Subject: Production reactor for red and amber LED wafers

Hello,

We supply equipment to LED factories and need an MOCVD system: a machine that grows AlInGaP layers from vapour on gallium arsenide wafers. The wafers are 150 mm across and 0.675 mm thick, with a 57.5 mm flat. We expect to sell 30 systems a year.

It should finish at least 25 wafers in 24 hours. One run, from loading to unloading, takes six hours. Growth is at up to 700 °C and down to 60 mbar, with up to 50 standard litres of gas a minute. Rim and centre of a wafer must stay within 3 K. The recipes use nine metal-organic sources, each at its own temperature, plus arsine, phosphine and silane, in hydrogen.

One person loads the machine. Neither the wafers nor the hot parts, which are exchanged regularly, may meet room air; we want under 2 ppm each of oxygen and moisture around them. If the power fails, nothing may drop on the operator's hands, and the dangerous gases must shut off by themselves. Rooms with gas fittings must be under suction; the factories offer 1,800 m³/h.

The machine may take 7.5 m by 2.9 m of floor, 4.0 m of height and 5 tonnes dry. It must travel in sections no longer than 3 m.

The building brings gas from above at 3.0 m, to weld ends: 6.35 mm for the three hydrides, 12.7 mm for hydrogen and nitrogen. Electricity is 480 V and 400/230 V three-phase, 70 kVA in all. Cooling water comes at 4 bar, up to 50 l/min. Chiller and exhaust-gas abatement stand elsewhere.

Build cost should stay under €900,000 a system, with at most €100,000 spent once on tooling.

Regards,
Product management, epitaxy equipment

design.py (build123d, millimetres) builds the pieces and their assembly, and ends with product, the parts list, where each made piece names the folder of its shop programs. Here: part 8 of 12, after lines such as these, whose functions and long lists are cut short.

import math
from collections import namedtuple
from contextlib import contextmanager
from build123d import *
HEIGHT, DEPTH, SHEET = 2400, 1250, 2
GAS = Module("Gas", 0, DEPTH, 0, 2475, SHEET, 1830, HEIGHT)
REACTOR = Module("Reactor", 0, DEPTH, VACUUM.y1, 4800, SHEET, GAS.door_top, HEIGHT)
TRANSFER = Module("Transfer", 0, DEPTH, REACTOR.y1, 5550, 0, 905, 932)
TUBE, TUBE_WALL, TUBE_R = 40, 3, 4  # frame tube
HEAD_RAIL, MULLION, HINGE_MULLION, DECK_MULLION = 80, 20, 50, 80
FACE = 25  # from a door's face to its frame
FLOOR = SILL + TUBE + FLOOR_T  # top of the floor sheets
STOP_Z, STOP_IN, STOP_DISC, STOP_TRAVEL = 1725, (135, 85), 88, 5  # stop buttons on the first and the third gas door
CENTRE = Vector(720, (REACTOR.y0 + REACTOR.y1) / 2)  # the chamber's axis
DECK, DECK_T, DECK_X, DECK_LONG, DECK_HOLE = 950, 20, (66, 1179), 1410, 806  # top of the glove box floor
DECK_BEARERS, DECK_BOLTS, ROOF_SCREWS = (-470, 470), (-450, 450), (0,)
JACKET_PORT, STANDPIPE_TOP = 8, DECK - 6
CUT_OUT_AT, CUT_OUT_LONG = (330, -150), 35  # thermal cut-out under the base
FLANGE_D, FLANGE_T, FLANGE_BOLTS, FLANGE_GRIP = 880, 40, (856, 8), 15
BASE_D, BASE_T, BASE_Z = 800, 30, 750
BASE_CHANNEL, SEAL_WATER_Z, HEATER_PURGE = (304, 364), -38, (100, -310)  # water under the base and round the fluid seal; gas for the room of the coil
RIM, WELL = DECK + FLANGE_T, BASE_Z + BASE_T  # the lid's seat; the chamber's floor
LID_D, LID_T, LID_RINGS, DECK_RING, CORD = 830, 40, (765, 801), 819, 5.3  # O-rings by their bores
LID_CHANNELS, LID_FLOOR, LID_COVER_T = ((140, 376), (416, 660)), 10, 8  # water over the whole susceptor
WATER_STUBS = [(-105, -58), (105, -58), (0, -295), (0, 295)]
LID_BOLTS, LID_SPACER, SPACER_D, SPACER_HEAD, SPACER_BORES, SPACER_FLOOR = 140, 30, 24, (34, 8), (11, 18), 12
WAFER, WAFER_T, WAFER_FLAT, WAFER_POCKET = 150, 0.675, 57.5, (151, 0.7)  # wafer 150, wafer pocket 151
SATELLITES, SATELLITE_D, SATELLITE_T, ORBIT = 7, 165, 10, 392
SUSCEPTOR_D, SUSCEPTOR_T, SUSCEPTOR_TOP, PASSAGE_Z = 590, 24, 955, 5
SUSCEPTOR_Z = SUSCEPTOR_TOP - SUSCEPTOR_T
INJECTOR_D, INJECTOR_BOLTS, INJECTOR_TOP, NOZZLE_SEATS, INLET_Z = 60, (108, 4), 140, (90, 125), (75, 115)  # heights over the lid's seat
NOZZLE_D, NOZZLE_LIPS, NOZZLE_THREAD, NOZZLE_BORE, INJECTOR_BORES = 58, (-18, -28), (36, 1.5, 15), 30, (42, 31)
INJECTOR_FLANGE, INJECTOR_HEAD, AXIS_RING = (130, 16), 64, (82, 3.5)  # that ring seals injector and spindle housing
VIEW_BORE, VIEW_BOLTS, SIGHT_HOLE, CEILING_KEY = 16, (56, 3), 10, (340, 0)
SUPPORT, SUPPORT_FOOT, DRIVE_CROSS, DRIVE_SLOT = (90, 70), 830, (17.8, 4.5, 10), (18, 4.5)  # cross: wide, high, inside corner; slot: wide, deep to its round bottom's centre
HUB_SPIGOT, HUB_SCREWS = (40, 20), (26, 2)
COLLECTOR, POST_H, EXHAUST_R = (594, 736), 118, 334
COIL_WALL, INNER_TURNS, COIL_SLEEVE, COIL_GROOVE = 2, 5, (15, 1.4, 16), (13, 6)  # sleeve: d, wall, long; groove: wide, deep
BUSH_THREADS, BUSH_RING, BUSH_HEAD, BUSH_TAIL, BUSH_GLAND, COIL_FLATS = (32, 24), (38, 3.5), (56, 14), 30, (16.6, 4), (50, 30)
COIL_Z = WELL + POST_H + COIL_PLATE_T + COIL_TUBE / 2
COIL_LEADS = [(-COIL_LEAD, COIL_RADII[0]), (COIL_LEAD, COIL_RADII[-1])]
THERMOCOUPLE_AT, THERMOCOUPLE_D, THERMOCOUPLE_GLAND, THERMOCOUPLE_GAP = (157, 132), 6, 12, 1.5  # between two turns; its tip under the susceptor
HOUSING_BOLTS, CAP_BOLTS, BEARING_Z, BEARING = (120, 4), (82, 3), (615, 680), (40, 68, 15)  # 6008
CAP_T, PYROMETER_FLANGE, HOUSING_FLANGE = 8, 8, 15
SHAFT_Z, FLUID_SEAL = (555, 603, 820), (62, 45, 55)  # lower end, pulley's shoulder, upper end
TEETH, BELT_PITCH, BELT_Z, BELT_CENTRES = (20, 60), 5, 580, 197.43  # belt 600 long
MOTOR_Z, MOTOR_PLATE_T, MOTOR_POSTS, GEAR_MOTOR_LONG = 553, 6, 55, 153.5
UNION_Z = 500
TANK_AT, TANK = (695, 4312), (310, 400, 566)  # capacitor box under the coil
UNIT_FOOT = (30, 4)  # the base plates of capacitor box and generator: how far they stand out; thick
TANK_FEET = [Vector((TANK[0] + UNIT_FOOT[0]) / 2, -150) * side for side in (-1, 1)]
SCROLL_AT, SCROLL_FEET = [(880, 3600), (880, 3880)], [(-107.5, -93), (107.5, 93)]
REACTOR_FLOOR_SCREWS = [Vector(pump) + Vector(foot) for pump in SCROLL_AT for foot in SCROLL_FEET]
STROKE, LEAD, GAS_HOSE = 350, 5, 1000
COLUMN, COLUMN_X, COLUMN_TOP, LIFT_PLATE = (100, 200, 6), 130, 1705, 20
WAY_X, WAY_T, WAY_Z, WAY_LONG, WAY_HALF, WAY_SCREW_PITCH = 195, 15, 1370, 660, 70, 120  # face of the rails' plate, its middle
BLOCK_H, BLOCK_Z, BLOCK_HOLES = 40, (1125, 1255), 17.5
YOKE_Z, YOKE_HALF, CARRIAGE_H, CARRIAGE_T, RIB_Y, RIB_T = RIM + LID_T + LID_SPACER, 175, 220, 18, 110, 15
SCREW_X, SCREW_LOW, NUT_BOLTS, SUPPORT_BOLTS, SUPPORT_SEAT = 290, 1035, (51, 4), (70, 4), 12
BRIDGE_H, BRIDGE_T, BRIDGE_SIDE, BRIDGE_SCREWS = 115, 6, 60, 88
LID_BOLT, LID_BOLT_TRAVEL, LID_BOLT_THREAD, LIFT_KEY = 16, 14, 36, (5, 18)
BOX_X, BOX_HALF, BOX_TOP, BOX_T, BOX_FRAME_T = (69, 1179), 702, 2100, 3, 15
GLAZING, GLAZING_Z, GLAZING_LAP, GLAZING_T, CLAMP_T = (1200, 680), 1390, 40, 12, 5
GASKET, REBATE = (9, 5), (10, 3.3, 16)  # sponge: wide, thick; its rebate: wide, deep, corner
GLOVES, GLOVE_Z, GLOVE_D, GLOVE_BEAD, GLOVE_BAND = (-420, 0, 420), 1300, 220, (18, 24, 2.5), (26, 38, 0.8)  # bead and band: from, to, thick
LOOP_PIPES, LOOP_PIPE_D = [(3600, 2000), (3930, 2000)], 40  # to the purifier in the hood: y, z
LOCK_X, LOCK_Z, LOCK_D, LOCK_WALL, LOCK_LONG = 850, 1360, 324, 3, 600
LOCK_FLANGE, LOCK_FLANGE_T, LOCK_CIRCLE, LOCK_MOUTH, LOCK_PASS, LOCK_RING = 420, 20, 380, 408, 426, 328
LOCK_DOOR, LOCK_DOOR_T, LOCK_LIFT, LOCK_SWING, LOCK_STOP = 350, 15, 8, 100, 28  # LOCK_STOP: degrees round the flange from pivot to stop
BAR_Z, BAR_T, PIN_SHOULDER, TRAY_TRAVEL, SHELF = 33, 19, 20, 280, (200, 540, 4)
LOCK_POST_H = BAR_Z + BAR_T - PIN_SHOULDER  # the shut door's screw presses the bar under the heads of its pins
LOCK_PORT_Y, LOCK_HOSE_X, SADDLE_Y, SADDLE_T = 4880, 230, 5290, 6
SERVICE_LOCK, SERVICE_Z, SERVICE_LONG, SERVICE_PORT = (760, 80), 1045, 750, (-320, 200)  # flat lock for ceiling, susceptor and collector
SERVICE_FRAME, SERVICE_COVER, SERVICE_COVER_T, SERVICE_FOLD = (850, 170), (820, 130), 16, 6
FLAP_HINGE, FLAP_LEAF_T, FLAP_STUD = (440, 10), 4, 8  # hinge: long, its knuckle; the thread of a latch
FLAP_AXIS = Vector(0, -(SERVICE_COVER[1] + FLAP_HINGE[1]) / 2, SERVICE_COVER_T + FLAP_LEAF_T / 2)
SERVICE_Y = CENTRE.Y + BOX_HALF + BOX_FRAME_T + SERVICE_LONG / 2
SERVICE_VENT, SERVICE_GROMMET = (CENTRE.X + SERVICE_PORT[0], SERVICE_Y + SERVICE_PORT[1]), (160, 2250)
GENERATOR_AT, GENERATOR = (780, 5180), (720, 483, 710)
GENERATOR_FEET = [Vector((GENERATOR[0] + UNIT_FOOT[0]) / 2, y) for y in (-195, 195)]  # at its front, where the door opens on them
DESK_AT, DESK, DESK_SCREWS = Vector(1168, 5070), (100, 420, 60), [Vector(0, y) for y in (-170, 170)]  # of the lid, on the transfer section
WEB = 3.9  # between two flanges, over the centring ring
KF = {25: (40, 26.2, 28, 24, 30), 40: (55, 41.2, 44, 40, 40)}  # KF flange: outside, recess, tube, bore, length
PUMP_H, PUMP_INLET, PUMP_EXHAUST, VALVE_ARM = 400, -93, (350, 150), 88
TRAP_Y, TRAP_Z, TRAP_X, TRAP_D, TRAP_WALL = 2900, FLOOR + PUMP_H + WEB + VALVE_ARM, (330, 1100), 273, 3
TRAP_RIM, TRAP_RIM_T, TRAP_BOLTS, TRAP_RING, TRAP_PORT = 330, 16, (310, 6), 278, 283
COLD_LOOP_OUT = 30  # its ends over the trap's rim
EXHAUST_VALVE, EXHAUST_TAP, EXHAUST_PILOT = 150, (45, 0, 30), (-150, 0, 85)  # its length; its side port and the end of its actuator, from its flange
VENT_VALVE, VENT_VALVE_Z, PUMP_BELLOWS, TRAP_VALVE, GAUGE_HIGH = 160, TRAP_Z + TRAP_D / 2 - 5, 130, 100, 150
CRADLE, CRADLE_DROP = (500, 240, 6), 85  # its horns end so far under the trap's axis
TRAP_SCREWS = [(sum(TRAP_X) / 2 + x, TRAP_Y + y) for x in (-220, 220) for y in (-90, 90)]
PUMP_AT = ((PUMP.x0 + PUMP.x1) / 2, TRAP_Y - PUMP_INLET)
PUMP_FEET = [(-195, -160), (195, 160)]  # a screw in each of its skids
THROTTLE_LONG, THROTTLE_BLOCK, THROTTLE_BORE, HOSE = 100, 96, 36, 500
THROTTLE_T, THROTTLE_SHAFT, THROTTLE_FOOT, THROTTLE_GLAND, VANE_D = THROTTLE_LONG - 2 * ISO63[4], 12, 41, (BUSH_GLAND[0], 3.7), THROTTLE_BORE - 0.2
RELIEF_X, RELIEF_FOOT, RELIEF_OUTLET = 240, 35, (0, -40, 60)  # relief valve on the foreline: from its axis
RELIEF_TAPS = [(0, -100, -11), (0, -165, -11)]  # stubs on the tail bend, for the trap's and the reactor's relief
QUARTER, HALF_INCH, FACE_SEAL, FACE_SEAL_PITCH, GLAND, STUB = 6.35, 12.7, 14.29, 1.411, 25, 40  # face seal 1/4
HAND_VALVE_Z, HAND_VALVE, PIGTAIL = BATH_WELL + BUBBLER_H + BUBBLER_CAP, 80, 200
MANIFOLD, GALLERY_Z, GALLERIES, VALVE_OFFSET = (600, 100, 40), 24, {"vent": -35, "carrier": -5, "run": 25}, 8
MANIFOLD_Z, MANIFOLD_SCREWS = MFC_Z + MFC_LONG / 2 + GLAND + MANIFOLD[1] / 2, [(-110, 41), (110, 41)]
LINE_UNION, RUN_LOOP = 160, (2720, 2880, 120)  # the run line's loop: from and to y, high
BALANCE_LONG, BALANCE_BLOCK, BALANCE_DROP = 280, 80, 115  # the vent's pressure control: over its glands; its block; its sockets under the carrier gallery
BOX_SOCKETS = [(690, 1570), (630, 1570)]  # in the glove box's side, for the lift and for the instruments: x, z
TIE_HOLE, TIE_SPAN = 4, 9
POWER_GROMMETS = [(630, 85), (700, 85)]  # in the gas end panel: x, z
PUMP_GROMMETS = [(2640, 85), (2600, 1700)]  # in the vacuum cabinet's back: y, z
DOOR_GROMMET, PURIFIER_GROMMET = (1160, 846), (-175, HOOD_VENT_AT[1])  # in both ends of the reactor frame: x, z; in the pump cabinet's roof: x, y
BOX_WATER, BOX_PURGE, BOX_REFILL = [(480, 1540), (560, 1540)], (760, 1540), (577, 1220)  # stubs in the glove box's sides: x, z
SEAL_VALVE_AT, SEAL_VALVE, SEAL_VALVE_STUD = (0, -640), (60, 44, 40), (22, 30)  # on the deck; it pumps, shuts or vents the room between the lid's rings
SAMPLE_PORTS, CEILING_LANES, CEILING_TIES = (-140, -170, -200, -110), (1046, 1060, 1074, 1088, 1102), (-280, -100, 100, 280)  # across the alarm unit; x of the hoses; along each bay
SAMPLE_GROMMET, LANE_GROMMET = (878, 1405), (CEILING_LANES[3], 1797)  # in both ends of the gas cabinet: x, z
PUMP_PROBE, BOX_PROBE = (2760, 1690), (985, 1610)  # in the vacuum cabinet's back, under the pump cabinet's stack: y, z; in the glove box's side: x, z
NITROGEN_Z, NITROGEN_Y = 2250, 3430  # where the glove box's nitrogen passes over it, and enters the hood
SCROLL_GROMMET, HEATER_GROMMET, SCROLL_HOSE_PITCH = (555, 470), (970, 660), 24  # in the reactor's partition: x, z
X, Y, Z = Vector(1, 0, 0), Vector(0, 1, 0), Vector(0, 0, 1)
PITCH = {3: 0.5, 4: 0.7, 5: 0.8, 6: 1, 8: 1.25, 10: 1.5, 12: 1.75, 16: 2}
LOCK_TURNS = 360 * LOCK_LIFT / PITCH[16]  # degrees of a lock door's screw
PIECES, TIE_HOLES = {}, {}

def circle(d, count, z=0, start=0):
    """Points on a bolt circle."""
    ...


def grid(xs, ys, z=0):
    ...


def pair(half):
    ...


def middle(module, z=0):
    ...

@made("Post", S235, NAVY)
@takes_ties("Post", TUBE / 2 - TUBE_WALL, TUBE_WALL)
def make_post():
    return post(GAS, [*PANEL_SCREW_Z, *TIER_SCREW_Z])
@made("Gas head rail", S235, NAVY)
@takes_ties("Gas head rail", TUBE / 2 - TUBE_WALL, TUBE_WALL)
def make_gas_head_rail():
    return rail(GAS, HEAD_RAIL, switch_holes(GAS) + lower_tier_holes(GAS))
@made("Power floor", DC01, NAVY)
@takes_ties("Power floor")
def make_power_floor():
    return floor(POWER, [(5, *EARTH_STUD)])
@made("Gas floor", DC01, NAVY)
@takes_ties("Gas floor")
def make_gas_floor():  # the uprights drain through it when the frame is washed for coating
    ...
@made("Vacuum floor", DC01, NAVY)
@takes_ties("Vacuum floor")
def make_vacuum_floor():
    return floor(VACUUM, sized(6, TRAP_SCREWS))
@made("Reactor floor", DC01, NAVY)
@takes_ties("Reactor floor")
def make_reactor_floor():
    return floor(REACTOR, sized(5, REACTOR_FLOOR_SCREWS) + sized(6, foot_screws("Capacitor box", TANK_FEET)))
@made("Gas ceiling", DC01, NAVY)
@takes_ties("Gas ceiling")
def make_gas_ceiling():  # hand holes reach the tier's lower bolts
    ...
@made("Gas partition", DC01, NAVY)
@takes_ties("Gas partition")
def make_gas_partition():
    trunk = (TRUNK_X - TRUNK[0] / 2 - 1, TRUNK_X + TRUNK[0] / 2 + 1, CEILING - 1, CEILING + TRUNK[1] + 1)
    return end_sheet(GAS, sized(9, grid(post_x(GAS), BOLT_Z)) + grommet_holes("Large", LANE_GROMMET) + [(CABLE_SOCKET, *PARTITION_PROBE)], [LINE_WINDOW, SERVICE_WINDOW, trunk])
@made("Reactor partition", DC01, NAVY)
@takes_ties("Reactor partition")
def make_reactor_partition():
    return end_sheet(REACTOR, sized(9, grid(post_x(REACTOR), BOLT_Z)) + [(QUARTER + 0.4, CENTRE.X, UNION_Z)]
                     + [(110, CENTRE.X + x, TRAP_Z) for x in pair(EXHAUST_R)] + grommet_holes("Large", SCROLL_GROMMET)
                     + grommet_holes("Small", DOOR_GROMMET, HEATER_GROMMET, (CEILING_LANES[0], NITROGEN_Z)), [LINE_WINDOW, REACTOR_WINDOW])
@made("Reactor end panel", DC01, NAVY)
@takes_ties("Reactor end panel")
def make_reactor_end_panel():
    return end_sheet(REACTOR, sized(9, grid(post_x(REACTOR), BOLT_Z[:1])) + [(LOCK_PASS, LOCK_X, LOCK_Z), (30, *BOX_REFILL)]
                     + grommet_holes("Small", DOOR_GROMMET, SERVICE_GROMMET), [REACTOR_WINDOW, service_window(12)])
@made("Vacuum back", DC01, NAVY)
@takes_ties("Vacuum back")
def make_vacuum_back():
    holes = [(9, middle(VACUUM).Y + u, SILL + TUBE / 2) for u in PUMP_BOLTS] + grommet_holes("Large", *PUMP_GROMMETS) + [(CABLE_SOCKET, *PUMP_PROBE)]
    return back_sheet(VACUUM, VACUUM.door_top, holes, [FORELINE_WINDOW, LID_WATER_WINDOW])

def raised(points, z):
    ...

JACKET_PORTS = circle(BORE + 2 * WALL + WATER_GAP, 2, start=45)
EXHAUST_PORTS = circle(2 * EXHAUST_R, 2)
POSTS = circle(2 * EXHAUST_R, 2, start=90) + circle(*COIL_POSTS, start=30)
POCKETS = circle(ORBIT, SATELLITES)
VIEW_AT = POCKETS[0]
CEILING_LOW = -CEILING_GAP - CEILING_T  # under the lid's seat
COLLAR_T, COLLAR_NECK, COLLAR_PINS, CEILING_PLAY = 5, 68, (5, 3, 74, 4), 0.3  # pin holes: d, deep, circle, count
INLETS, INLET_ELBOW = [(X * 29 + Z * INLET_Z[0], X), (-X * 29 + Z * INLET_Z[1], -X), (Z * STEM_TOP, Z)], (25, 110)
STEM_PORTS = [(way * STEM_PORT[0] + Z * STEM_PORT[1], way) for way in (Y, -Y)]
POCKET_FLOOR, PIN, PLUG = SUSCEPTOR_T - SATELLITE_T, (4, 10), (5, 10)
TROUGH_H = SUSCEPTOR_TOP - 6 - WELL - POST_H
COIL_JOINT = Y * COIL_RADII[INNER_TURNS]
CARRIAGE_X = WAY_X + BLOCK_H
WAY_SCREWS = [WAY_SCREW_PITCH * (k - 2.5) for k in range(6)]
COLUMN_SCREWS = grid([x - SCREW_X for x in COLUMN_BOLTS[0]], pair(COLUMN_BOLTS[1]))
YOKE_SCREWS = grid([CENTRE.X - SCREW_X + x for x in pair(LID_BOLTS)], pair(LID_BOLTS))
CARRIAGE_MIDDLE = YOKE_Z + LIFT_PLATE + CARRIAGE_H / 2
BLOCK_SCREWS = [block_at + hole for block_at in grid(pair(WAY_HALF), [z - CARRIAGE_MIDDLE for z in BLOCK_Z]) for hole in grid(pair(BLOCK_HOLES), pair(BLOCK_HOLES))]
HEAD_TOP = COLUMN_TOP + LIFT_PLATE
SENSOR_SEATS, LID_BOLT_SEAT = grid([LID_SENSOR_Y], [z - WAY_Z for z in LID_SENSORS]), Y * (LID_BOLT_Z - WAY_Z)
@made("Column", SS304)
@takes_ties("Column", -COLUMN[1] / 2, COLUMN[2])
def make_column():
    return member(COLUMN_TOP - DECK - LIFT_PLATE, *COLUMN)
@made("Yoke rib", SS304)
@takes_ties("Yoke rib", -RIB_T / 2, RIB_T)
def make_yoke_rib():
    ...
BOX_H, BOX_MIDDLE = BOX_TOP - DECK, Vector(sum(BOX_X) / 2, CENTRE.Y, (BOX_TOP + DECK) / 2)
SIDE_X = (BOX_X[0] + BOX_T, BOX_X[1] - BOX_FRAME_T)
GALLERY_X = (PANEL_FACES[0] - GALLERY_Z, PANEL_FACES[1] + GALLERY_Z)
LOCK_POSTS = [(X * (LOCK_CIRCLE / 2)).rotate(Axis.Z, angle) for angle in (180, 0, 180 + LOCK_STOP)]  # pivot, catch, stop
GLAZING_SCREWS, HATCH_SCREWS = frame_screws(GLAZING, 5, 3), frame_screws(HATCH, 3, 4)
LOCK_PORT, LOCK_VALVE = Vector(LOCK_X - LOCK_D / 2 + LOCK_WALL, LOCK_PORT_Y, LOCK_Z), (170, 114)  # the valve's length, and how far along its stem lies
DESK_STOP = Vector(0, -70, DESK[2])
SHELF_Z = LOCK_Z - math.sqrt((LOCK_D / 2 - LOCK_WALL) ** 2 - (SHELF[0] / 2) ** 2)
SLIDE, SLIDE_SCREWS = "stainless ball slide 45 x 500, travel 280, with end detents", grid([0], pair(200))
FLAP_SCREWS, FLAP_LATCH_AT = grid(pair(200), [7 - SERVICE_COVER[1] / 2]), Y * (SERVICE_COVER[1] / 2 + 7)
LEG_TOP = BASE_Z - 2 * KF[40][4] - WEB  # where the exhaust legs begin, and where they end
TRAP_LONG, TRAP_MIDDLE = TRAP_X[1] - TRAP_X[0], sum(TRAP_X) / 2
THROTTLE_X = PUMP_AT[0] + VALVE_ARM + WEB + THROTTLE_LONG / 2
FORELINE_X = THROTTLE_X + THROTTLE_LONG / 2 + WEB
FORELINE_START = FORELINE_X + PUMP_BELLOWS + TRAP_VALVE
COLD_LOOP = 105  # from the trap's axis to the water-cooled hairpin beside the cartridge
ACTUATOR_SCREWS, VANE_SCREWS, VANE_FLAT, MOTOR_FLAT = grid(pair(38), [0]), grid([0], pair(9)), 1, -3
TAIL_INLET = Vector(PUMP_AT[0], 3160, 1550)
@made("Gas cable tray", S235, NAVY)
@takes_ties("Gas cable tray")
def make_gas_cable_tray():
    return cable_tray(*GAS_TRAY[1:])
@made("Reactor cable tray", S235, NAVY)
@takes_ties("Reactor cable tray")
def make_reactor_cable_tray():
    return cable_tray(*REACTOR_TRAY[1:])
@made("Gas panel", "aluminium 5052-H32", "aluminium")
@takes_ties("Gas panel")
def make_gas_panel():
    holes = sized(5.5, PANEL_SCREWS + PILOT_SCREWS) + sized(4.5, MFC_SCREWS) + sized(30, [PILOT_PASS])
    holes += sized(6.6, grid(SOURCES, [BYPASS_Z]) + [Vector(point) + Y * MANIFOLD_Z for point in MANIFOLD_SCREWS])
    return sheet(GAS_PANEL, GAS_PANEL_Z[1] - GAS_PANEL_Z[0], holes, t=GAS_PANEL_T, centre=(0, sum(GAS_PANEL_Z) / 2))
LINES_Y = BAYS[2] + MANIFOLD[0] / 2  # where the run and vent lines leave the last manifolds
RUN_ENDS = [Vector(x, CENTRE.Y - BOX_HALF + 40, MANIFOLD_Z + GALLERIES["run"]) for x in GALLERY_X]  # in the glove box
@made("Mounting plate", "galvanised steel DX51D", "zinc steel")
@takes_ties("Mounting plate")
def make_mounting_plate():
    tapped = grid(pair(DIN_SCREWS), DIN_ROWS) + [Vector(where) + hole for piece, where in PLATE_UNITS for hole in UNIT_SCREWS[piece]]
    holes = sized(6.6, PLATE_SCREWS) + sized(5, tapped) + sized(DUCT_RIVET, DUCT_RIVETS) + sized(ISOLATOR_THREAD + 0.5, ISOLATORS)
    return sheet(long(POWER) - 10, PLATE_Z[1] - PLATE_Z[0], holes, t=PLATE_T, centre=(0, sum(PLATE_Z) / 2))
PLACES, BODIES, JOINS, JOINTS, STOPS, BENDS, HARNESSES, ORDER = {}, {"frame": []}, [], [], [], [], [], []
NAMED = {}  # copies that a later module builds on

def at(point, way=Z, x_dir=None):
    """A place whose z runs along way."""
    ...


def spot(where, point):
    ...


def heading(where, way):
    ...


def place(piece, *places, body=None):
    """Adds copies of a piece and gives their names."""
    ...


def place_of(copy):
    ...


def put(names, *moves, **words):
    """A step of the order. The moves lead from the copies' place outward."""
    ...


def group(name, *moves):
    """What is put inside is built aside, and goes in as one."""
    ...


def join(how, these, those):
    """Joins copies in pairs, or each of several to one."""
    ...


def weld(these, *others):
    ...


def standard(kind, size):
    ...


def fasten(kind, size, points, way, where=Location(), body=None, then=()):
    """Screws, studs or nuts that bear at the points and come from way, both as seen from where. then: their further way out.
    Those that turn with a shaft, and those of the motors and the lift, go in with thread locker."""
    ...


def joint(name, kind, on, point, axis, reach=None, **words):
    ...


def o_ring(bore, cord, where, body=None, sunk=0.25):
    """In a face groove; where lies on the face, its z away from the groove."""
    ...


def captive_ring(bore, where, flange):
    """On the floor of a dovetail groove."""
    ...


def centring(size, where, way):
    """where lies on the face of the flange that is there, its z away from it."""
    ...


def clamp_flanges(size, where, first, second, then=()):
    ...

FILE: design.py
def fit_grommets():
    for size, piece, way, level, points in (("Large", "Gas end panel", Y, GAS.y0, [*POWER_GROMMETS, SAMPLE_GROMMET]),
                                            ("Large", "Gas partition", Y, GAS.y1 - SHEET, [LANE_GROMMET]),
                                            ("Large", "Vacuum back", X, FACE - SHEET, PUMP_GROMMETS),
                                            ("Large", "Reactor partition", Y, REACTOR.y0, [SCROLL_GROMMET]),
                                            ("Small", "Reactor partition", Y, REACTOR.y0, [DOOR_GROMMET, HEATER_GROMMET, (CEILING_LANES[0], NITROGEN_Z)]),
                                            ("Small", "Reactor end panel", Y, REACTOR.y1 - SHEET, [DOOR_GROMMET, SERVICE_GROMMET])):
        seats = [at((u, level, z) if way == Y else (level, u, z), way) for u, z in points]
        join("snap", put(place(f"{size} grommet", *seats), way * 20), [f"{piece}-1"])


# ---------------------------------------------------------------- glove box and reactor
def on_axis(z, point=(0, 0)):
    return Pos(CENTRE + Vector(point) + Z * z)


def weld_glove_box():
    with group("glove box", Z * 1500):
        deck = put(place("Deck", on_axis(DECK)))
        ends = place("Box back", at((BOX_X[0], CENTRE.Y, BOX_MIDDLE.Z), X)) + place("Box front", at((SIDE_X[1], CENTRE.Y, GLAZING_Z), X))
        sides = [place(piece, at((sum(SIDE_X) / 2, y, BOX_MIDDLE.Z), -Y))[0] for piece, y in (("Box gas side", CENTRE.Y - BOX_HALF + BOX_T), ("Box lock side", CENTRE.Y + BOX_HALF))]
        weld(put(ends, Z * 30), deck)
        weld(put(sides, Z * 1200), deck, ends[:1], ends[1:])
        weld(ends + sides, put(place("Box top frame", Pos(BOX_MIDDLE.X, CENTRE.Y, BOX_TOP)), Z * 30))
    fasten("Button screw", "M6x12", [middle(REACTOR) + point for point in grid(DECK_BOLTS, DECK_BEARERS, DECK - DECK_T - TUBE_WALL)], -Z, then=[-Z * HEAD_RAIL])
    lines = weld(put(place("Line union", *[at(end - Y * LINE_UNION, Y) for end in RUN_ENDS]), -Y * 200), sides[:1])
    runs = put(place("Run line", *[Pos(end.X, LINES_Y + BALANCE_LONG, end.Z) for end in RUN_ENDS]), Z * 40, Y * 20, X * 1000)
    weld(runs, lines, [NAMED["balance", row] for row in (0, 1)])
    weld(put(place("Run fork", at(RUN_ENDS[1], Y)), Y * 100), lines[1:])
    NAMED["run end"] = lines[0]
    wall = at((0, CENTRE.Y - BOX_HALF, 0), -Y)
    put(place("Bulkhead socket", *[wall * Pos(*point) for point in BOX_SOCKETS]), -Y * 200)
    put(place("Sample probe", wall * Pos(*BOX_PROBE)), -Y * 200)
    NAMED["box stubs"] = weld(put(place("Water stub", *[wall * Pos(*point, -20) for point in BOX_WATER]) + place("Gas stub", wall * Pos(*BOX_PURGE, -20)), -Y * 200), sides[:1])
    NAMED["refill stub"] = weld(put(place("Gas stub", at((BOX_REFILL[0], CENTRE.Y + BOX_HALF - 2 * BOX_T, BOX_REFILL[1]), Y)), Y * 100), sides[1:])[0]
    NAMED["loop pipes"] = weld(put(place("Loop pipe", *[at((BOX_X[0], y, z), -X) for y, z in LOOP_PIPES]), -X * 200), ends[:1])


def build_chamber():
    with group("chamber", Z * 500, -X * 60, Z * 1300):
        base = put(place("Chamber base", on_axis(BASE_Z)))
        weld(put(place("Base channel cover", on_axis(BASE_Z)), -Z * 20), base)
        NAMED["heater stub"] = weld(put(place("Gas stub", on_axis(BASE_Z + 5) * at(HEATER_PURGE, -Z)), -Z * 20), base)[0]
        walls = weld(put(place("Chamber wall", on_axis(WELL)), Z * 30) + put(place("Water jacket", on_axis(WELL)), Z * 200), base)
        flange = put(place("Chamber flange", on_axis(DECK)), Z * 30)
        weld(walls, flange)
        NAMED["ring stub"] = weld(put(place("Gas stub", on_axis(DECK + FLANGE_T / 2) * at((0, 5 - FLANGE_D / 2), -Y)), -Y * 20), flange)[0]
        outlet, inlet = (at(point, -Z) for point in JACKET_PORTS)
        NAMED["jacket stubs"] = weld(put(place("Jacket standpipe", on_axis(STANDPIPE_TOP) * outlet) + place("Water stub", on_axis(BASE_Z) * inlet), -Z * 220), base)
        NAMED["exhaust ports"] = weld(put(place("KF40 flange", *[on_axis(BASE_Z - KF[40][4], point) for point in EXHAUST_PORTS]), -Z * 20), base)
        put(place("Thermal cut out", on_axis(BASE_Z) * at(CUT_OUT_AT, -Z)), -Z * 20)
        o_ring(DECK_RING, CORD, on_axis(DECK) * Rot(180, 0, 0))
        for lead in COIL_LEADS:
            o_ring(*BUSH_RING, on_axis(BASE_Z, lead) * Rot(180, 0, 0))
    fasten("Cap screw", "M8x25", circle(*FLANGE_BOLTS, FLANGE_GRIP, 22.5), Z, on_axis(DECK), then=[Z * FLANGE_T])
    put(place("Seal valve", on_axis(DECK, SEAL_VALVE_AT)), Z * 200, Y * 300, Z * 1400)
    put(place("Panel nut", on_axis(DECK - DECK_T) * at(SEAL_VALVE_AT, -Z)), -Z * 200, X * 700)


UNDER_DECK = (Y * 190, X * 900)  # the way out, past the mullion


def build_spindle():
    with group("feed-through", -Z * 200, *UNDER_DECK):  # built and leak-tested on the bench; the seal goes on last, over a shaft that its bearings hold true
        shaft = put(place("Spindle", on_axis(SHAFT_Z[0]), body="susceptor"))
        for z in BEARING_Z[::-1]:
            rings = put(place("Bearing inner ring", on_axis(z), body="susceptor") + place("Bearing outer ring", on_axis(z)), -Z * 160)
            join("press", rings[:1], shaft)
            if z == BEARING_Z[1]:
                put(place("Inner spacer", on_axis(BEARING_Z[0] + BEARING[2]), body="susceptor") + place("Outer spacer", on_axis(BEARING_Z[0] + BEARING[2])), -Z * 160)
        put(place("Spindle nut", on_axis(BEARING_Z[0] - 9), body="susceptor"), -Z * 80)
        put(place("Spindle housing", on_axis(BASE_Z)), Z * 220)
        put(place("Bearing cap", on_axis(BEARING_Z[0])), -Z * 80)
        fasten("Cap screw", "M5x16", circle(*CAP_BOLTS), -Z, on_axis(BEARING_Z[0] - CAP_T))
        put(place("Fluid seal", on_axis(BASE_Z - FLUID_SEAL[2])), Z * 140)
        o_ring(*AXIS_RING, on_axis(BASE_Z))
    fasten("Cap screw", "M8x25", circle(*HOUSING_BOLTS, start=45), -Z, on_axis(BASE_Z - HOUSING_FLANGE), then=[-Z * 200, *UNDER_DECK])
    put(place("Spindle hub", on_axis(SUPPORT_FOOT), body="susceptor"), Z * 1800)
    fasten("Cap screw", "M6x25", circle(*HUB_SCREWS, DRIVE_CROSS[1]), Z, on_axis(SUPPORT_FOOT), "susceptor", [Z * 1800])
    put(place("Spindle pulley", on_axis(BELT_Z), body="susceptor"), -Z * 80, *UNDER_DECK)
    fasten("Set screw", "M6x12", [(26, 0, 16.5)], X, on_axis(BELT_Z), "susceptor", UNDER_DECK)
    joint("susceptor", "hinge", "frame", CENTRE + Z * BEARING_Z[1], Z)

    motor = on_axis(MOTOR_Z, (BELT_CENTRES, 0))
    put(place("Motor post", *[motor * at((0, y, BASE_Z - MOTOR_Z), -Z) for y in pair(MOTOR_POSTS)]), -Z * 30)
    put(place("Belt", on_axis(BELT_Z)), in_place="wound")  # endless: it is slipped over the pulley from below
    with group("spindle motor", -Z * 80, *UNDER_DECK):
        put(place("Motor plate", motor))
        put(place("Gear motor case", motor) + place("Gear motor shaft", motor, body="spindle motor"), -Z * 60)
        fasten("Cap screw", "M5x16", circle(44, 4, MOTOR_PLATE_T, 45), Z, motor)
        wheel = motor * at((0, 0, BELT_Z - MOTOR_Z), -Z)
        put(place("Motor pulley", wheel, body="spindle motor"), Z * 40)
        fasten("Set screw", "M6x12", [(17, 0, 15)], X, wheel, "spindle motor")
    fasten("Cap screw", "M8x25", grid([0], pair(MOTOR_POSTS)), -Z, motor)
    joint("spindle motor", "hinge", "frame", motor.position, Z)
    union = put(place("Union body", on_axis(SHAFT_Z[0])) + place("Union rotor", on_axis(SHAFT_Z[0]), body="susceptor"), -Z * 30, *UNDER_DECK)
    weld(put(place("Drive gas tube", on_axis(UNION_Z) * at((0, -40), -Y)), -Y * 750), union[:1])


def fit_hot_zone():
    down, base = Z * 1800, ["Chamber base-1"]
    for k, lead in enumerate(COIL_LEADS):
        with group(f"coil bush {k + 1}", -Z * 70, Y * (205, 180)[k], UNDER_DECK[1]):
            put(place("Coil bush", on_axis(BASE_Z, lead)))
            o_ring(11.3, 3, on_axis(BASE_Z - BUSH_TAIL, lead) * Rot(180, 0, 0), sunk=0.6)
            put(place("Coil nut", on_axis(BASE_Z - BUSH_TAIL, lead)), -Z * 30)
    tank = put(place("Capacitor box", Pos(*TANK_AT, FLOOR)), Y * 60, X * 800)
    fasten("Button screw", "M6x12", raised(TANK_FEET, UNIT_FOOT[1]), Z, place_of(tank[0]), then=[Y * 80, X * 800])
    posts = join("rests", put(place("Ceramic post", *[on_axis(WELL - 10, point) for point in POSTS]), down), base)
    legs = join("rests", put(place("Collector leg", *[on_axis(WELL, point) for point in EXHAUST_PORTS]), down), base)
    join("rests", put(place("Coil plate", on_axis(WELL + POST_H)), down), posts[2:])
    with group("coil", down):
        turns = put(place("Induction coil", on_axis(COIL_Z)))
        socket = join("braze", put(place("Coil sleeve", on_axis(COIL_Z) * at(COIL_JOINT - (COIL_SLEEVE[2] / 2, 0.08, 0), X)), X * 20), turns)
        turns = turns + join("braze", put(place("Outer coil", on_axis(COIL_Z)), X * (COIL_SLEEVE[2] / 2 + 0.3), Z * 300), socket)
    join("crimp", turns, tank)  # the nuts of its two terminals swage a ferrule onto each lead
    trough = join("rests", put(place("Collector trough", on_axis(WELL + POST_H)), down), posts[:2] + legs)
    join("rests", put(place("Collector cover", on_axis(WELL + POST_H + TROUGH_H)), down), trough)
    tube = join("rests", put(place("Support tube", on_axis(SUPPORT_FOOT), body="susceptor"), down), ["Spindle hub-1"])
    floor_z = SUSCEPTOR_Z + POCKET_FLOOR
    with group("susceptor", down):
        disc = put(place("Susceptor", on_axis(SUSCEPTOR_Z), body="susceptor"))
        for way in circle(2, SATELLITES):
            plug = place("Passage plug", on_axis(SUSCEPTOR_Z + PASSAGE_Z) * at(way * (SUSCEPTOR_D / 2 - PLUG[1] - 0.5), way, Z), body="susceptor")
            join("glue", put(plug, way * 20), disc)  # graphite cement
        join("rests", put(place("Satellite pin", *[on_axis(floor_z - 5, point) for point in POCKETS], body="susceptor"), Z * 30), disc)
    join("rests", disc, tube)
    put(place("Tie bolt", on_axis(SUSCEPTOR_Z), body="susceptor"), down)
    for k, point in enumerate(POCKETS):
        name, seat = f"satellite {k + 1}", on_axis(floor_z, point) * Rot(0, 0, 360 * k / SATELLITES)
        satellite = put(place("Satellite", seat, body=name), down)
        join("rests", put(place("Wafer", seat * Pos(0, 0, SATELLITE_T - WAFER_POCKET[1]), body=name), down), satellite)
        joint(name, "hinge", "susceptor", seat.position, Z, lifts_off=True, holds_by="load")


def build_lid():
    for bore in LID_RINGS:
        captive_ring(bore, on_axis(RIM), ["Chamber flange-1"])
    seat, top = on_axis(RIM), on_axis(RIM + LID_T)
    with group("lid", Z * 1600):
        lid = put(place("Lid", seat, body="lid"))
        covers = weld(put([place(f"{ring} channel cover", top * Pos(0, 0, -LID_COVER_T), body="lid")[0] for ring in ("Inner", "Outer")], Z * 20), lid)  # laser-welded right through
        NAMED["lid stubs"] = weld(put(place("Water stub", *[top * Pos(*point) for point in WATER_STUBS], body="lid"), Z * 20), covers[:1] * 2 + covers[1:] * 2)
        NAMED["lid stubs"] += weld(put(place("Gas stub", top * Pos(-VIEW_AT - Z * 5), body="lid"), Z * 20), lid)
        o_ring(*AXIS_RING, top, "lid")
        with group("injector", Z * 90):
            body = put(place("Injector body", seat, body="lid"))
            put(place("Middle nozzle", seat, body="lid"), -Z * 180)
            with group("inner nozzle", -Z * 260):
                stem = put(place("Inner nozzle", seat, body="lid"))
                weld(put(place("Nozzle cover", seat * Pos(0, 0, NOZZLE_LIPS[1]), body="lid"), -Z * 10), stem)
            weld(stem, body)
            NAMED["injector stubs"] = [weld(put(place("Water stub", seat * at(point, way), body="lid"), way * 20), stem)[0] for point, way in STEM_PORTS]
            for point, way in INLETS:
                weld(put(place("Face seal stub", seat * at(point, way), body="lid"), way * 20), stem if way == Z else body)
                end, tip = put(place("Face seal nut", seat * at(point + way * STUB, way) * Rot(90, 0, 0), body="lid"), way * 20), point + way * (STUB + GLAND)
                if way != Z:
                    end = weld(put(place("Inlet elbow", seat * at(tip, way, Z.cross(way)), body="lid"), way * 20), end)
                    tip += way * INLET_ELBOW[0] + Z * INLET_ELBOW[1]
                NAMED.setdefault("inlets", []).append(line_end(end[0], "fitting", spot(seat, tip), Z))
        fasten("Cap screw", "M6x25", circle(*INJECTOR_BOLTS, 16, 45), Z, top, "lid")
        o_ring(*BUSH_RING, top * Pos(VIEW_AT), "lid")
        put(place("Pyrometer", top * Pos(VIEW_AT), body="lid"), Z * 30)
        fasten("Cap screw", "M5x16", circle(*VIEW_BOLTS, PYROMETER_FLANGE), Z, top * Pos(VIEW_AT), "lid")
        fasten("Cap screw", "M5x16", [CEILING_KEY], -Z, seat, "lid")
        ceiling = put(place("Ceiling", seat * Pos(0, 0, CEILING_LOW), body="lid"), -Z * 50)
        join("rests", ceiling, put(place("Ceiling collar", seat * Pos(0, 0, CEILING_LOW - COLLAR_T), body="lid"), -Z * 50))


def on_screw(z):
    return Pos(SCREW_X, CENTRE.Y, z)


def build_lift():
    ways, head = at((WAY_X, CENTRE.Y, WAY_Z), X), on_screw(HEAD_TOP)
    carriage, yoke_top = at((CARRIAGE_X, CENTRE.Y, CARRIAGE_MIDDLE), X), YOKE_Z + LIFT_PLATE
    with group("lift", Z * 260, X * 60, Z * 1300):
        foot = put(place("Column foot", on_screw(DECK)))
        column = weld(put(place("Column", at((COLUMN_X, CENTRE.Y, (DECK + LIFT_PLATE + COLUMN_TOP) / 2), Y, Z)), Z * 30), foot)
        weld(put(place("Column head", on_screw(COLUMN_TOP)), Z * 30), column)
        weld(put(place("Way plate", ways * Pos(0, 0, -WAY_T)), X * 200), column)
        for u in pair(WAY_HALF):
            put(place("Guide rail", ways * Pos(u, 0, 0)), X * 200)
            fasten("Cap screw", "M6x25", grid([u], WAY_SCREWS, 13), Z, ways)
            put(place("Guide block", *[ways * Pos(u, z - WAY_Z, 0) for z in BLOCK_Z], body="lid"), X * 60)
        put(place("Lid sensor", *[ways * Pos(point - Z * WAY_T) for point in SENSOR_SEATS]), -X * 200)
        put(place("Lid bolt case", ways * Pos(LID_BOLT_SEAT)) + place("Lid bolt", ways * Pos(LID_BOLT_SEAT), body="lid bolt"), X * 200)
        with group("carriage", X * 200):
            yoke = put(place("Lid yoke", on_screw(YOKE_Z), body="lid"))
            back = weld(put(place("Carriage plate", carriage, body="lid"), Z * 30), yoke)
            weld(put(place("Yoke rib", *[at((CARRIAGE_X + CARRIAGE_T, CENTRE.Y + y, yoke_top), -Y) for y in pair(RIB_Y)], body="lid"), Z * 250), yoke, back)
        fasten("Cap screw", "M6x25", raised(BLOCK_SCREWS, CARRIAGE_T), Z, carriage, "lid")
        put(place("Screw bearing housing", head) + place("Screw bearing inner", head, body="lift screw"), Z * 60)
        fasten("Cap screw", "M6x25", circle(*SUPPORT_BOLTS, SUPPORT_SEAT, 45), Z, head)
        screw = put(place("Ball screw", head, body="lift screw") + place("Ball nut", on_screw(YOKE_Z), body="lid"), -Z * 900)
        fasten("Cap screw", "M6x25", circle(*NUT_BOLTS, -10, 45), -Z, on_screw(YOKE_Z), "lid")
        coupling = put(place("Lift coupling", head * Pos(0, 0, 38), body="lift screw"), Z * 40)
        put(place("Motor bridge", head), Z * 130)
        fasten("Cap screw", "M8x25", grid([0], pair(BRIDGE_SCREWS), BRIDGE_T), Z, head)
        motor = put(place("Lift motor case", head * Pos(0, 0, BRIDGE_H)) + place("Lift motor shaft", head * Pos(0, 0, BRIDGE_H), body="lift screw"), Z * 60)
        fasten("Cap screw", "M5x16", circle(70, 4, BRIDGE_H - BRIDGE_T, 45), -Z, head)
        join("clamp", coupling, screw[:1] + motor[1:])
    for k, side in enumerate(pair(1)):
        fasten("Cap screw", "M10x30", COLUMN_SCREWS[k::2], Z, on_screw(DECK + LIFT_PLATE), then=[Y * (side * 120), X * 30, Z * 1300])
    spacers = put(place("Lid spacer", *[on_screw(RIM + LID_T) * Pos(point) for point in YOKE_SCREWS], body="lid"), Z * 70)
    join("rests", spacers, yoke)
    fasten("Cap screw", "M10x30", YOKE_SCREWS, Z, on_screw(RIM + LID_T + SPACER_FLOOR), "lid", [Z * 60])
    joint("lid bolt", "slide", "frame", spot(ways, LID_BOLT_SEAT), -X, (0, LID_BOLT_TRAVEL))
    joint("lid", "slide", "frame", (SCREW_X, CENTRE.Y, YOKE_Z), Z, (0, STROKE), after={"lid bolt": LID_BOLT_TRAVEL})
    joint("lift screw", "hinge", "frame", head.position, Z)
    STOPS.append({"joint": "lid", "at": 0, "between": ["Lid-1", "Chamber flange-1"]})
    STOPS.append({"joint": "lid", "at": STROKE, "between": ["Carriage plate-1", "Column head-1"]})

def hang_lock_door(name, where, flange):
    """A disc on a screw in a bar: the screw lifts it off its ring, then the bar swings up."""
    out = heading(where, Z)
    captive_ring(LOCK_RING, where, flange)
    put(place("Lock post", *[where * Pos(point) for point in LOCK_POSTS]), out * 100, Z * 1200)
    with group(name, out * 60):
        bar = put(place("Lock bar", where * Pos(0, 0, BAR_Z), body=name))
        put(place("Lock screw", where, body=f"{name} screw"), out * 70)
        pad = put(place("Lock pad", where, body=f"{name} disc"), out * -30)
        put(place("Lock door", where, body=f"{name} disc"), out * -30)
    pins = put(place("Lock pin", *[where * Pos(point + Z * LOCK_POST_H) for point in LOCK_POSTS]), out * 50)
    joint(name, "hinge", "frame", spot(where, LOCK_POSTS[0] + Z * BAR_Z), out, (0, LOCK_SWING), after={f"{name} screw": LOCK_TURNS}, holds_by=bar + pins[1:2])
    joint(f"{name} screw", "screw", name, where.position, out, (0, LOCK_TURNS), pitch=PITCH[16])
    joint(f"{name} disc", "hinge", f"{name} screw", where.position, out)
    STOPS.extend({"joint": name, "at": angle, "between": bar + [pin]} for angle, pin in zip((0, LOCK_SWING), pins[1:]))
    STOPS.append({"joint": f"{name} screw", "at": LOCK_TURNS, "between": pad + bar})


def fit_service_lock():
    centre, high = Vector(CENTRE.X, SERVICE_Y, SERVICE_Z), SERVICE_LOCK[1] / 2 + BOX_T
    lower, upper = (at(centre - way * high, way) for way in (Z, -Z))
    ends, vent = [at(centre + way * (SERVICE_LONG / 2), way, Z.cross(way)) for way in (-Y, Y)], at(spot(lower, SERVICE_PORT), -X, Y)
    with group("service lock", Z * 11, Y * 900):
        shells = put(place("Service lock shell", lower))
        shells = shells + weld(put(place("Service lock shell", upper), Z * 30), shells)
        saddle = weld(put(place("Lock saddle", at((0, SADDLE_Y, TRANSFER.top), -Y)), Y * 300), shells)
        frames = [weld(put(place("Service lock frame", end), heading(end, Z) * 30), shells) for end in ends]
        weld(shells[:1], put(place("Hand valve", vent), -Z * 20))
        NAMED["flush stub"] = weld(put(place("Gas stub", upper * at(SERVICE_PORT, -Z)), Z * 20), shells[1:])[0]
    put(place("Face seal nut", vent * Pos(0, HAND_VALVE, 0)), -Z * 250, X * 900)  # its gland leads the flush into the extracted base
    join("rests", saddle, ["Transfer roof-1"])
    weld(frames[0], ["Box lock side-1"])  # gas-tight, from inside the box
    inner, outer = (end * Pos(0, 0, BOX_FRAME_T) for end in ends)
    gaskets = [join("glue", put(place("Service lock gasket", face * Pos(0, 0, -REBATE[1])), heading(face, Z) * 50), frame) for face, frame in zip((inner, outer), frames)]
    drop, reach = SERVICE_Z - DECK + FLAP_AXIS.Y + FLAP_LEAF_T / 2, SERVICE_COVER[1] / 2 - FLAP_AXIS.Y
    hang_service_flap("service flap", inner, frames[0], gaskets[0], round(90 + math.degrees(math.asin(drop / reach)), 1), ["Deck-1"])
    hang_service_flap("outer service flap", outer, frames[1], gaskets[1], 180, ["Transfer end panel-1"])


def hang_service_flap(name, face, frame, gasket, swing, rest):
    """It folds down by swing, until it lies on rest."""
    out = heading(face, Z)
    flap = put(place("Service lock cover", face, body=name), out * 80, Z * 1500)
    hinge = put(place("Flap hinge base", face) + place("Flap hinge leaf", face, body=name), out * 50, Z * 1500)
    weld(hinge[:1], frame)
    fasten("Button screw", "M6x12", raised(FLAP_SCREWS, SERVICE_COVER_T + FLAP_LEAF_T), Z, face, name, [out * 100, Z * 1500])
    put(place("Flap latch", face * Pos(FLAP_LATCH_AT), body=f"{name} latch"), out * 80, Z * 1500)
    joint(f"{name} latch", "screw", "frame", spot(face, FLAP_LATCH_AT), out, (0, 90), pitch=PITCH[FLAP_STUD])
    joint(name, "hinge", "frame", spot(face, FLAP_AXIS), heading(face, X), (0, swing), after={f"{name} latch": 90}, holds_by=hinge)
    STOPS.extend({"joint": name, "at": angle, "between": flap + other} for angle, other in ((0, frame), (swing, rest)))
    BENDS.append(gasket + flap)


def fit_antechamber():
    start = CENTRE.Y + BOX_HALF
    inner, outer = at((LOCK_X, start, LOCK_Z), -Y, X), at((LOCK_X, start + LOCK_LONG, LOCK_Z), Y, -X)
    shelf_at = Pos(LOCK_X, start + LOCK_LONG / 2, SHELF_Z)
    slide = shelf_at * Pos(0, 0, SHELF[2])
    with group("antechamber", Z * 2.5, Y * 60, Z * 200, Y * 150):
        tube = put(place("Lock tube", at((LOCK_X, start + LOCK_FLANGE_T, LOCK_Z), Y)))
        flanges = [weld(put(place("Lock flange", where), heading(where, Z) * 30), tube) for where in (inner, outer)]
        with group("tray", Y * 620):
            shelf = put(place("Lock shelf", shelf_at))
            runner = put(place("Slide base", slide) + place("Slide runner", slide, body="tray"), Z * 30)
            fasten("Button screw", "M5x10", SLIDE_SCREWS, -Z, shelf_at)
            put(place("Tray", slide * Pos(0, 0, 16), body="tray"), Z * 30)
            fasten("Button screw", "M5x10", raised(SLIDE_SCREWS, 16 + SHEET), Z, slide, "tray")
        weld(shelf, tube)
    weld(flanges[0], ["Box lock side-1"])  # gas-tight, from inside the box
    weld(tube, ["Lock saddle-1"])
    weld(put(place("Lock valve", at(LOCK_PORT, -X, Z)), -X * 30), tube)
    hang_lock_door("inner lock door", inner, flanges[0])
    hang_lock_door("outer lock door", outer, flanges[1])
    joint("tray", "slide", "frame", slide.position, -Y, (0, TRAY_TRAVEL), holds_by=runner,
          after={"inner lock door screw": LOCK_TURNS, "inner lock door": LOCK_SWING})


def close_glove_box():
    where = Pos(BOX_MIDDLE.X, CENTRE.Y, BOX_TOP + BOX_FRAME_T)
    join("glue", put(place("Hatch gasket", where * Pos(0, 0, -REBATE[1])), Z * 400), ["Box top frame-1"])
    put(place("Hatch", where), Z * 400)
    fasten("Button screw", "M6x12", raised(HATCH_SCREWS, CLAMP_T), Z, where)
    where = at((BOX_X[1], CENTRE.Y, GLAZING_Z), X)
    face = where * Pos(0, 0, GLAZING_T)
    join("glue", put(place("Glazing gasket", where * Pos(0, 0, -REBATE[1])), X * 100), ["Box front-1"])
    pane = put(place("Glazing", where), X * 100)
    put(place("Glazing frame", face), X * 100)
    fasten("Cap screw", "M6x25", raised(GLAZING_SCREWS, CLAMP_T), Z, face)
    places = [face * Pos(u, GLOVE_Z - GLAZING_Z, 0) * Rot(0, 0, 90) for u in GLOVES]
    ports = join("glue", put(place("Glove port", *places), X * 100), pane)
    gloves = join("snap", put(place("Glove", *places), X * 100), ports)
    join("clamp", put(place("Glove clamp", *places), X * 850), gloves)


# ---------------------------------------------------------------- vacuum line
def fit_exhaust_leg(point, outlet):
    """From a port of the chamber toward the trap."""
    under = on_axis(BASE_Z - KF[40][4]) * at(point, -Z, Y)
    with group(f"exhaust leg at {point.X:.0f}", -Z * 320, -Y * 100, X * 1000):
        leg = put(place("Exhaust leg", on_axis(LEG_TOP, point)))
        upper = weld(put(place("KF40 flange", under * Pos(0, 0, WEB)), Z * 20), leg)
        centring("KF40", under, Z)
    clamp_flanges("KF40", under, [outlet], upper, UNDER_DECK)
    return leg[0]


def fit_trap():
    axis, rim = at((TRAP_X[0], TRAP_Y, TRAP_Z), X), at((TRAP_X[1] + TRAP_RIM_T, TRAP_Y, TRAP_Z), X)
    inlets = [at((CENTRE.X + point.X, TRAP_Y + TRAP_PORT, TRAP_Z), Y, Z) for point in EXHAUST_PORTS]
    legs = [fit_exhaust_leg(*leg) for leg in zip(EXHAUST_PORTS, NAMED["exhaust ports"])]
    hoses = weld(put(place("Exhaust hose", *[inlet * Pos(0, 0, WEB) for inlet in inlets]), -Y * 480, X * 1000), legs)
    for inlet in inlets:
        centring("KF40", inlet, -Y)
    seats = [inlet * Rot(180, 0, 0) for inlet in inlets]
    with group("trap", -Y * 10, X * 1400):
        shell = put(place("Trap shell", axis))
        end = weld(put(place("Trap end", axis * Pos(0, 0, -8)), -X * 30), shell)
        weld(put(place("Trap rim", rim * Pos(0, 0, -TRAP_RIM_T)), X * 30), shell)
        foreline = weld(put(place("Foreline", at((FORELINE_START, TRAP_Y, TRAP_Z), X)), -X * 60), end)
        outlet = weld(put(place("Trap valve", at((FORELINE_X + PUMP_BELLOWS, TRAP_Y, TRAP_Z), X)), -X * 30), foreline)
        weld(put(place("Pump bellows", at((FORELINE_X, TRAP_Y, TRAP_Z), X)), -X * 30), outlet)
        stubs = weld(put(place("Exhaust valve", *seats), Y * 30), shell)
        taps = weld(put(place("Vent valve", *[Pos(x, TRAP_Y, VENT_VALVE_Z) for x in GALLERY_X]), Z * 30), shell)
        weld(put(place("Trap cradle", Pos(TRAP_MIDDLE, TRAP_Y, FLOOR)), -Z * 80), shell)
    fasten("Button screw", "M6x12", raised(TRAP_SCREWS, FLOOR + CRADLE[2]), Z, then=[Z * 40, Y * 230, X * 900])
    weld(put(place("Relief valve", at((RELIEF_X, TRAP_Y + RELIEF_FOOT, TRAP_Z), Y, Z)), Y * 30, Z * 300, X * 1100), foreline)
    weld(put(place("Relief valve", at(spot(seats[1], EXHAUST_TAP), Z, -Y)), Z * 300, X * 1000), stubs[1:])
    put(place("Filter cartridge", axis), X * 1000)
    o_ring(TRAP_RING, CORD, rim)
    with group("trap lid", X * 1000):
        lid = put(place("Trap lid", rim))
        weld(put(place("Cold loop", rim * Pos(COLD_LOOP, -40, COLD_LOOP_OUT)), -X * 80), lid)
    fasten("Cap screw", "M8x25", circle(*TRAP_BOLTS, 12), Z, rim)
    weld(put(place("Pressure gauge", Pos(spot(seats[0], EXHAUST_TAP))), Z * 30), stubs[:1])
    vents = place("Vent line", *[Pos(x, LINES_Y + BALANCE_LONG, MANIFOLD_Z + GALLERIES["vent"]) for x in GALLERY_X])
    weld(put(vents, Z * 6.5, Y * 100, X * 1000), [NAMED["balance", row] for row in (0, 1)], taps)
    for inlet, hose, port_stub in zip(inlets, hoses, stubs):
        clamp_flanges("KF40", inlet, [port_stub], [hose], (Z * 260, X * 1000))


def fit_pumps():
    flange, valve_face = at((FORELINE_X, TRAP_Y, TRAP_Z), -X, -Y), at((FORELINE_X - WEB - THROTTLE_LONG, TRAP_Y, TRAP_Z), -X, -Y)
    where = at((THROTTLE_X, TRAP_Y, TRAP_Z), X)
    shaft_at = where * at((0, 0, 0), Y)
    top = shaft_at * Pos(0, 0, THROTTLE_BLOCK / 2)
    vane = where * Rot(0, 90, 0)
    centring("ISO63", flange, -X)
    with group("throttle", -X * 100):
        body = put(place("Throttle body", where))
        necks = [weld(put(place("ISO63 flange", where * at(way * (THROTTLE_LONG / 2), -way)), heading(where, way) * 30), body) for way in (Z, -Z)]
        shaft = vane * at((0, 0, 0), Y)
        put(place("Throttle shaft", shaft, body="throttle"), Z * 100)
        put(place("Throttle vane", vane, body="throttle"), X * 100)
        put(place(standard("Button screw", "M4x8"), *[vane * Pos(point + Z) for point in VANE_SCREWS], body="throttle"), heading(vane, Z) * 8, X * 80)
        o_ring(11.3, 3, top, sunk=THROTTLE_GLAND[1] / 2 / 3)
        put(place("Throttle motor case", top) + place("Throttle motor shaft", shaft * Pos(0, 0, THROTTLE_BLOCK / 2 + 2), body="throttle"), Z * 40)
        fasten("Cap screw", "M5x16", raised(ACTUATOR_SCREWS, 6), Z, top)
    clamp_flanges("ISO63", flange, ["Pump bellows-1"], necks[0])
    joint("throttle", "hinge", "frame", where.position, Z, (0, 90))

    pump_at, inlet = Pos(*PUMP_AT, FLOOR) * Rot(0, 0, 90), Pos(PUMP_AT[0], TRAP_Y, FLOOR + PUMP_H) * Rot(0, 0, 30)
    centring("ISO63", valve_face, -X)
    with group("process pump", -X * 30, Z * 30, Y * 1100):
        pump = put(place("Process pump", pump_at))
        centring("ISO63", inlet, Z)
        valve = put(place("Shut off valve", Pos(inlet.position + Z * WEB)), Z * 30)
        clamp_flanges("ISO63", inlet, pump, valve)
    fasten("Button screw", "M6x12", raised(PUMP_FEET, 4), Z, pump_at)
    clamp_flanges("ISO63", valve_face, necks[1], valve)
    with group("tail bend", -Z * 120, -Y * 120, -X * 400):
        tail = put(place("Tail bend", Pos(TAIL_INLET)))
        NAMED["relief stubs"] = weld(put(place("Water stub", *[at(TAIL_INLET + tap, -Z) for tap in RELIEF_TAPS]), -Z * 30), tail)
    weld(tail, ["Tail riser-1"])


def fit_floor_units():
    put(place("Thermocouple", on_axis(BASE_Z, THERMOCOUPLE_AT)), -Z * 200, X * 900)
    put(place("Scroll pump", *[Pos(*point, FLOOR) for point in SCROLL_AT]), X * 700)
    fasten("Button screw", "M5x10", raised(REACTOR_FLOOR_SCREWS, FLOOR + 4), Z)
    desk = Pos(DESK_AT + Z * TRANSFER.top)
    put(place("Lid desk", desk), Z * 40)
    button = put(place("Stop body", desk * Pos(DESK_STOP)) + place("Stop head", desk * Pos(DESK_STOP), body="desk stop"), Z * 40)
    joint("desk stop", "slide", "frame", spot(desk, DESK_STOP), -Z, (0, STOP_TRAVEL), holds_by=button)
    fasten("Button screw", "M5x10", raised(DESK_SCREWS, -SHEET), -Z, desk, then=[-Z * 100, X * 300])
    generator = put(place("Generator", Pos(*GENERATOR_AT, FLOOR)), X * 900)
    fasten("Button screw", "M6x12", raised(GENERATOR_FEET, UNIT_FOOT[1]), Z, place_of(generator[0]), then=[X * 900])


# ---------------------------------------------------------------- harnesses
# A way is a list of stops: points, holds, a free length where it needs slack, and at last an end's name or a list of ways that branch off.
Hold = namedtuple("Hold", "on at along backed", defaults=[False])  # a tie on that copy; without one, a breakout. backed: something lies behind the sheet
UNDER_TRAYS = {"Gas cable tray": ["Gas floor"], "Reactor cable tray": ["Reactor floor"]}
PLUG_LONG = {"M12": 40, "D-sub": 34, "C13": 44, "RJ45": 22, "spade": 12, "ring": 11, "ferrule": 5, "fitting": 0, "lead": 0, "open": 0}
COLOURS = {"PE": "green-yellow", "N": "blue", "0V": "blue", "+24V": "red", "LOOP": "red"}
TIE_PITCH, TIE_SET_BACK, WIDEST_BEND, BOARD_PLUG_TOP = 350, 30, 200, 38
CABLE_WAYS = {}  # ducts, each by two corners


def tie(on, x, y, z, along, backed=False):
    return Hold(on, Vector(x, y, z), along, backed)


def fix_tie(hold):
    """Round a lug or a pipe, or through two holes in a wall, which neighbours share. Other tubes, edges and tight walls get an adhesive tie base."""
    piece, number = hold.on.split("-")
    if piece in ("Stop contacts", "Water pipe"):
        return {"tie": hold.on}
    where = PLACES[piece][int(number) - 1]
    normal = heading(where, Z)
    if piece not in TIE_HOLES or hold.backed or abs(normal.dot(hold.along)) > 0.5:
        return {"by": "glue", "on": hold.on}
    wide = piece == "Yoke rib" or abs((hold.at - where.position).dot(normal)) > 15  # a thick wall or bundle
    for name in (piece, *UNDER_TRAYS.get(piece, ())):
        for side in pair(TIE_SPAN if wide else TIE_SPAN / 2):
            x, y, _ = spot(PLACES[name][int(number) - 1].inverse(), hold.at + normal.cross(hold.along) * side)
            if all(math.dist((x, y), other) > 1.7 * TIE_HOLE for other in TIE_HOLES[name]):
                TIE_HOLES[name].append((x, y))
    return {"tie": hold.on}


def tied(on, start, end, backed=False):
    """Ties from start to end."""
    start, span = Vector(start), Vector(end) - Vector(start)
    count = math.ceil(span.length / TIE_PITCH)
    return [Hold(on, start + span * (k / count), span.normalized(), backed) for k in range(count + 1)]


def spine(way, reach, branches, on=None, last=None):
    """A straight stretch, tied on a copy or lying in a duct. Each branch begins with the corner where it turns off, and parts reach before it."""
    first = min((branch[0] for branch in branches), key=way.dot)
    here, further = ([branch for branch in branches if ((branch[0] - first).dot(way) > 1) == beyond] for beyond in (False, True))
    fork = first - way * reach
    before, room = fork - way * TIE_SET_BACK, (fork - last).length if last else math.inf
    holds = [] if not on or room < TIE_PITCH / 2 + TIE_SET_BACK else tied(on, last, before)[1:] if last else [Hold(on, before, way)]
    if len(branches) == 1:
        return holds + here[0]
    return [*holds, Hold(None, fork, way), here + ([spine(way, reach, further, on, fork)] if further else [])]


def tray_spine(tray, branches):
    """Cables along a tray, tied where each parts from the others."""
    first, *others = sorted(branches, key=lambda branch: branch[0].Y)
    return [Hold(tray, first[0] - Y * 90, Y), [first, tray_spine(tray, others)]] if others else [Hold(tray, first[0] - Y * 90, Y), *first]


def rounded(corners):
    """A stiff line rounds each corner as widely as its neighbours allow."""
    legs = [b - a for a, b in zip(corners, corners[1:])]
    room = [leg.length * (0.48 if 0 < k < len(legs) - 1 else 0.9) for k, leg in enumerate(legs)]
    points = []
    for corner, before, after, *rooms in zip(corners[1:], legs, legs[1:], room, room[1:]):
        cut, pull = min(*rooms, WIDEST_BEND), 2 * math.cos(math.radians(before.get_angle(after)) / 2)
        for t in (0, 0.25, 0.5, 0.75, 1):
            points.append(corner + (after.normalized() * t**2 - before.normalized() * (1 - t) ** 2) * cut / (1 + (pull - 2) * t * (1 - t)))
    return [corners[0], *points, corners[-1]]
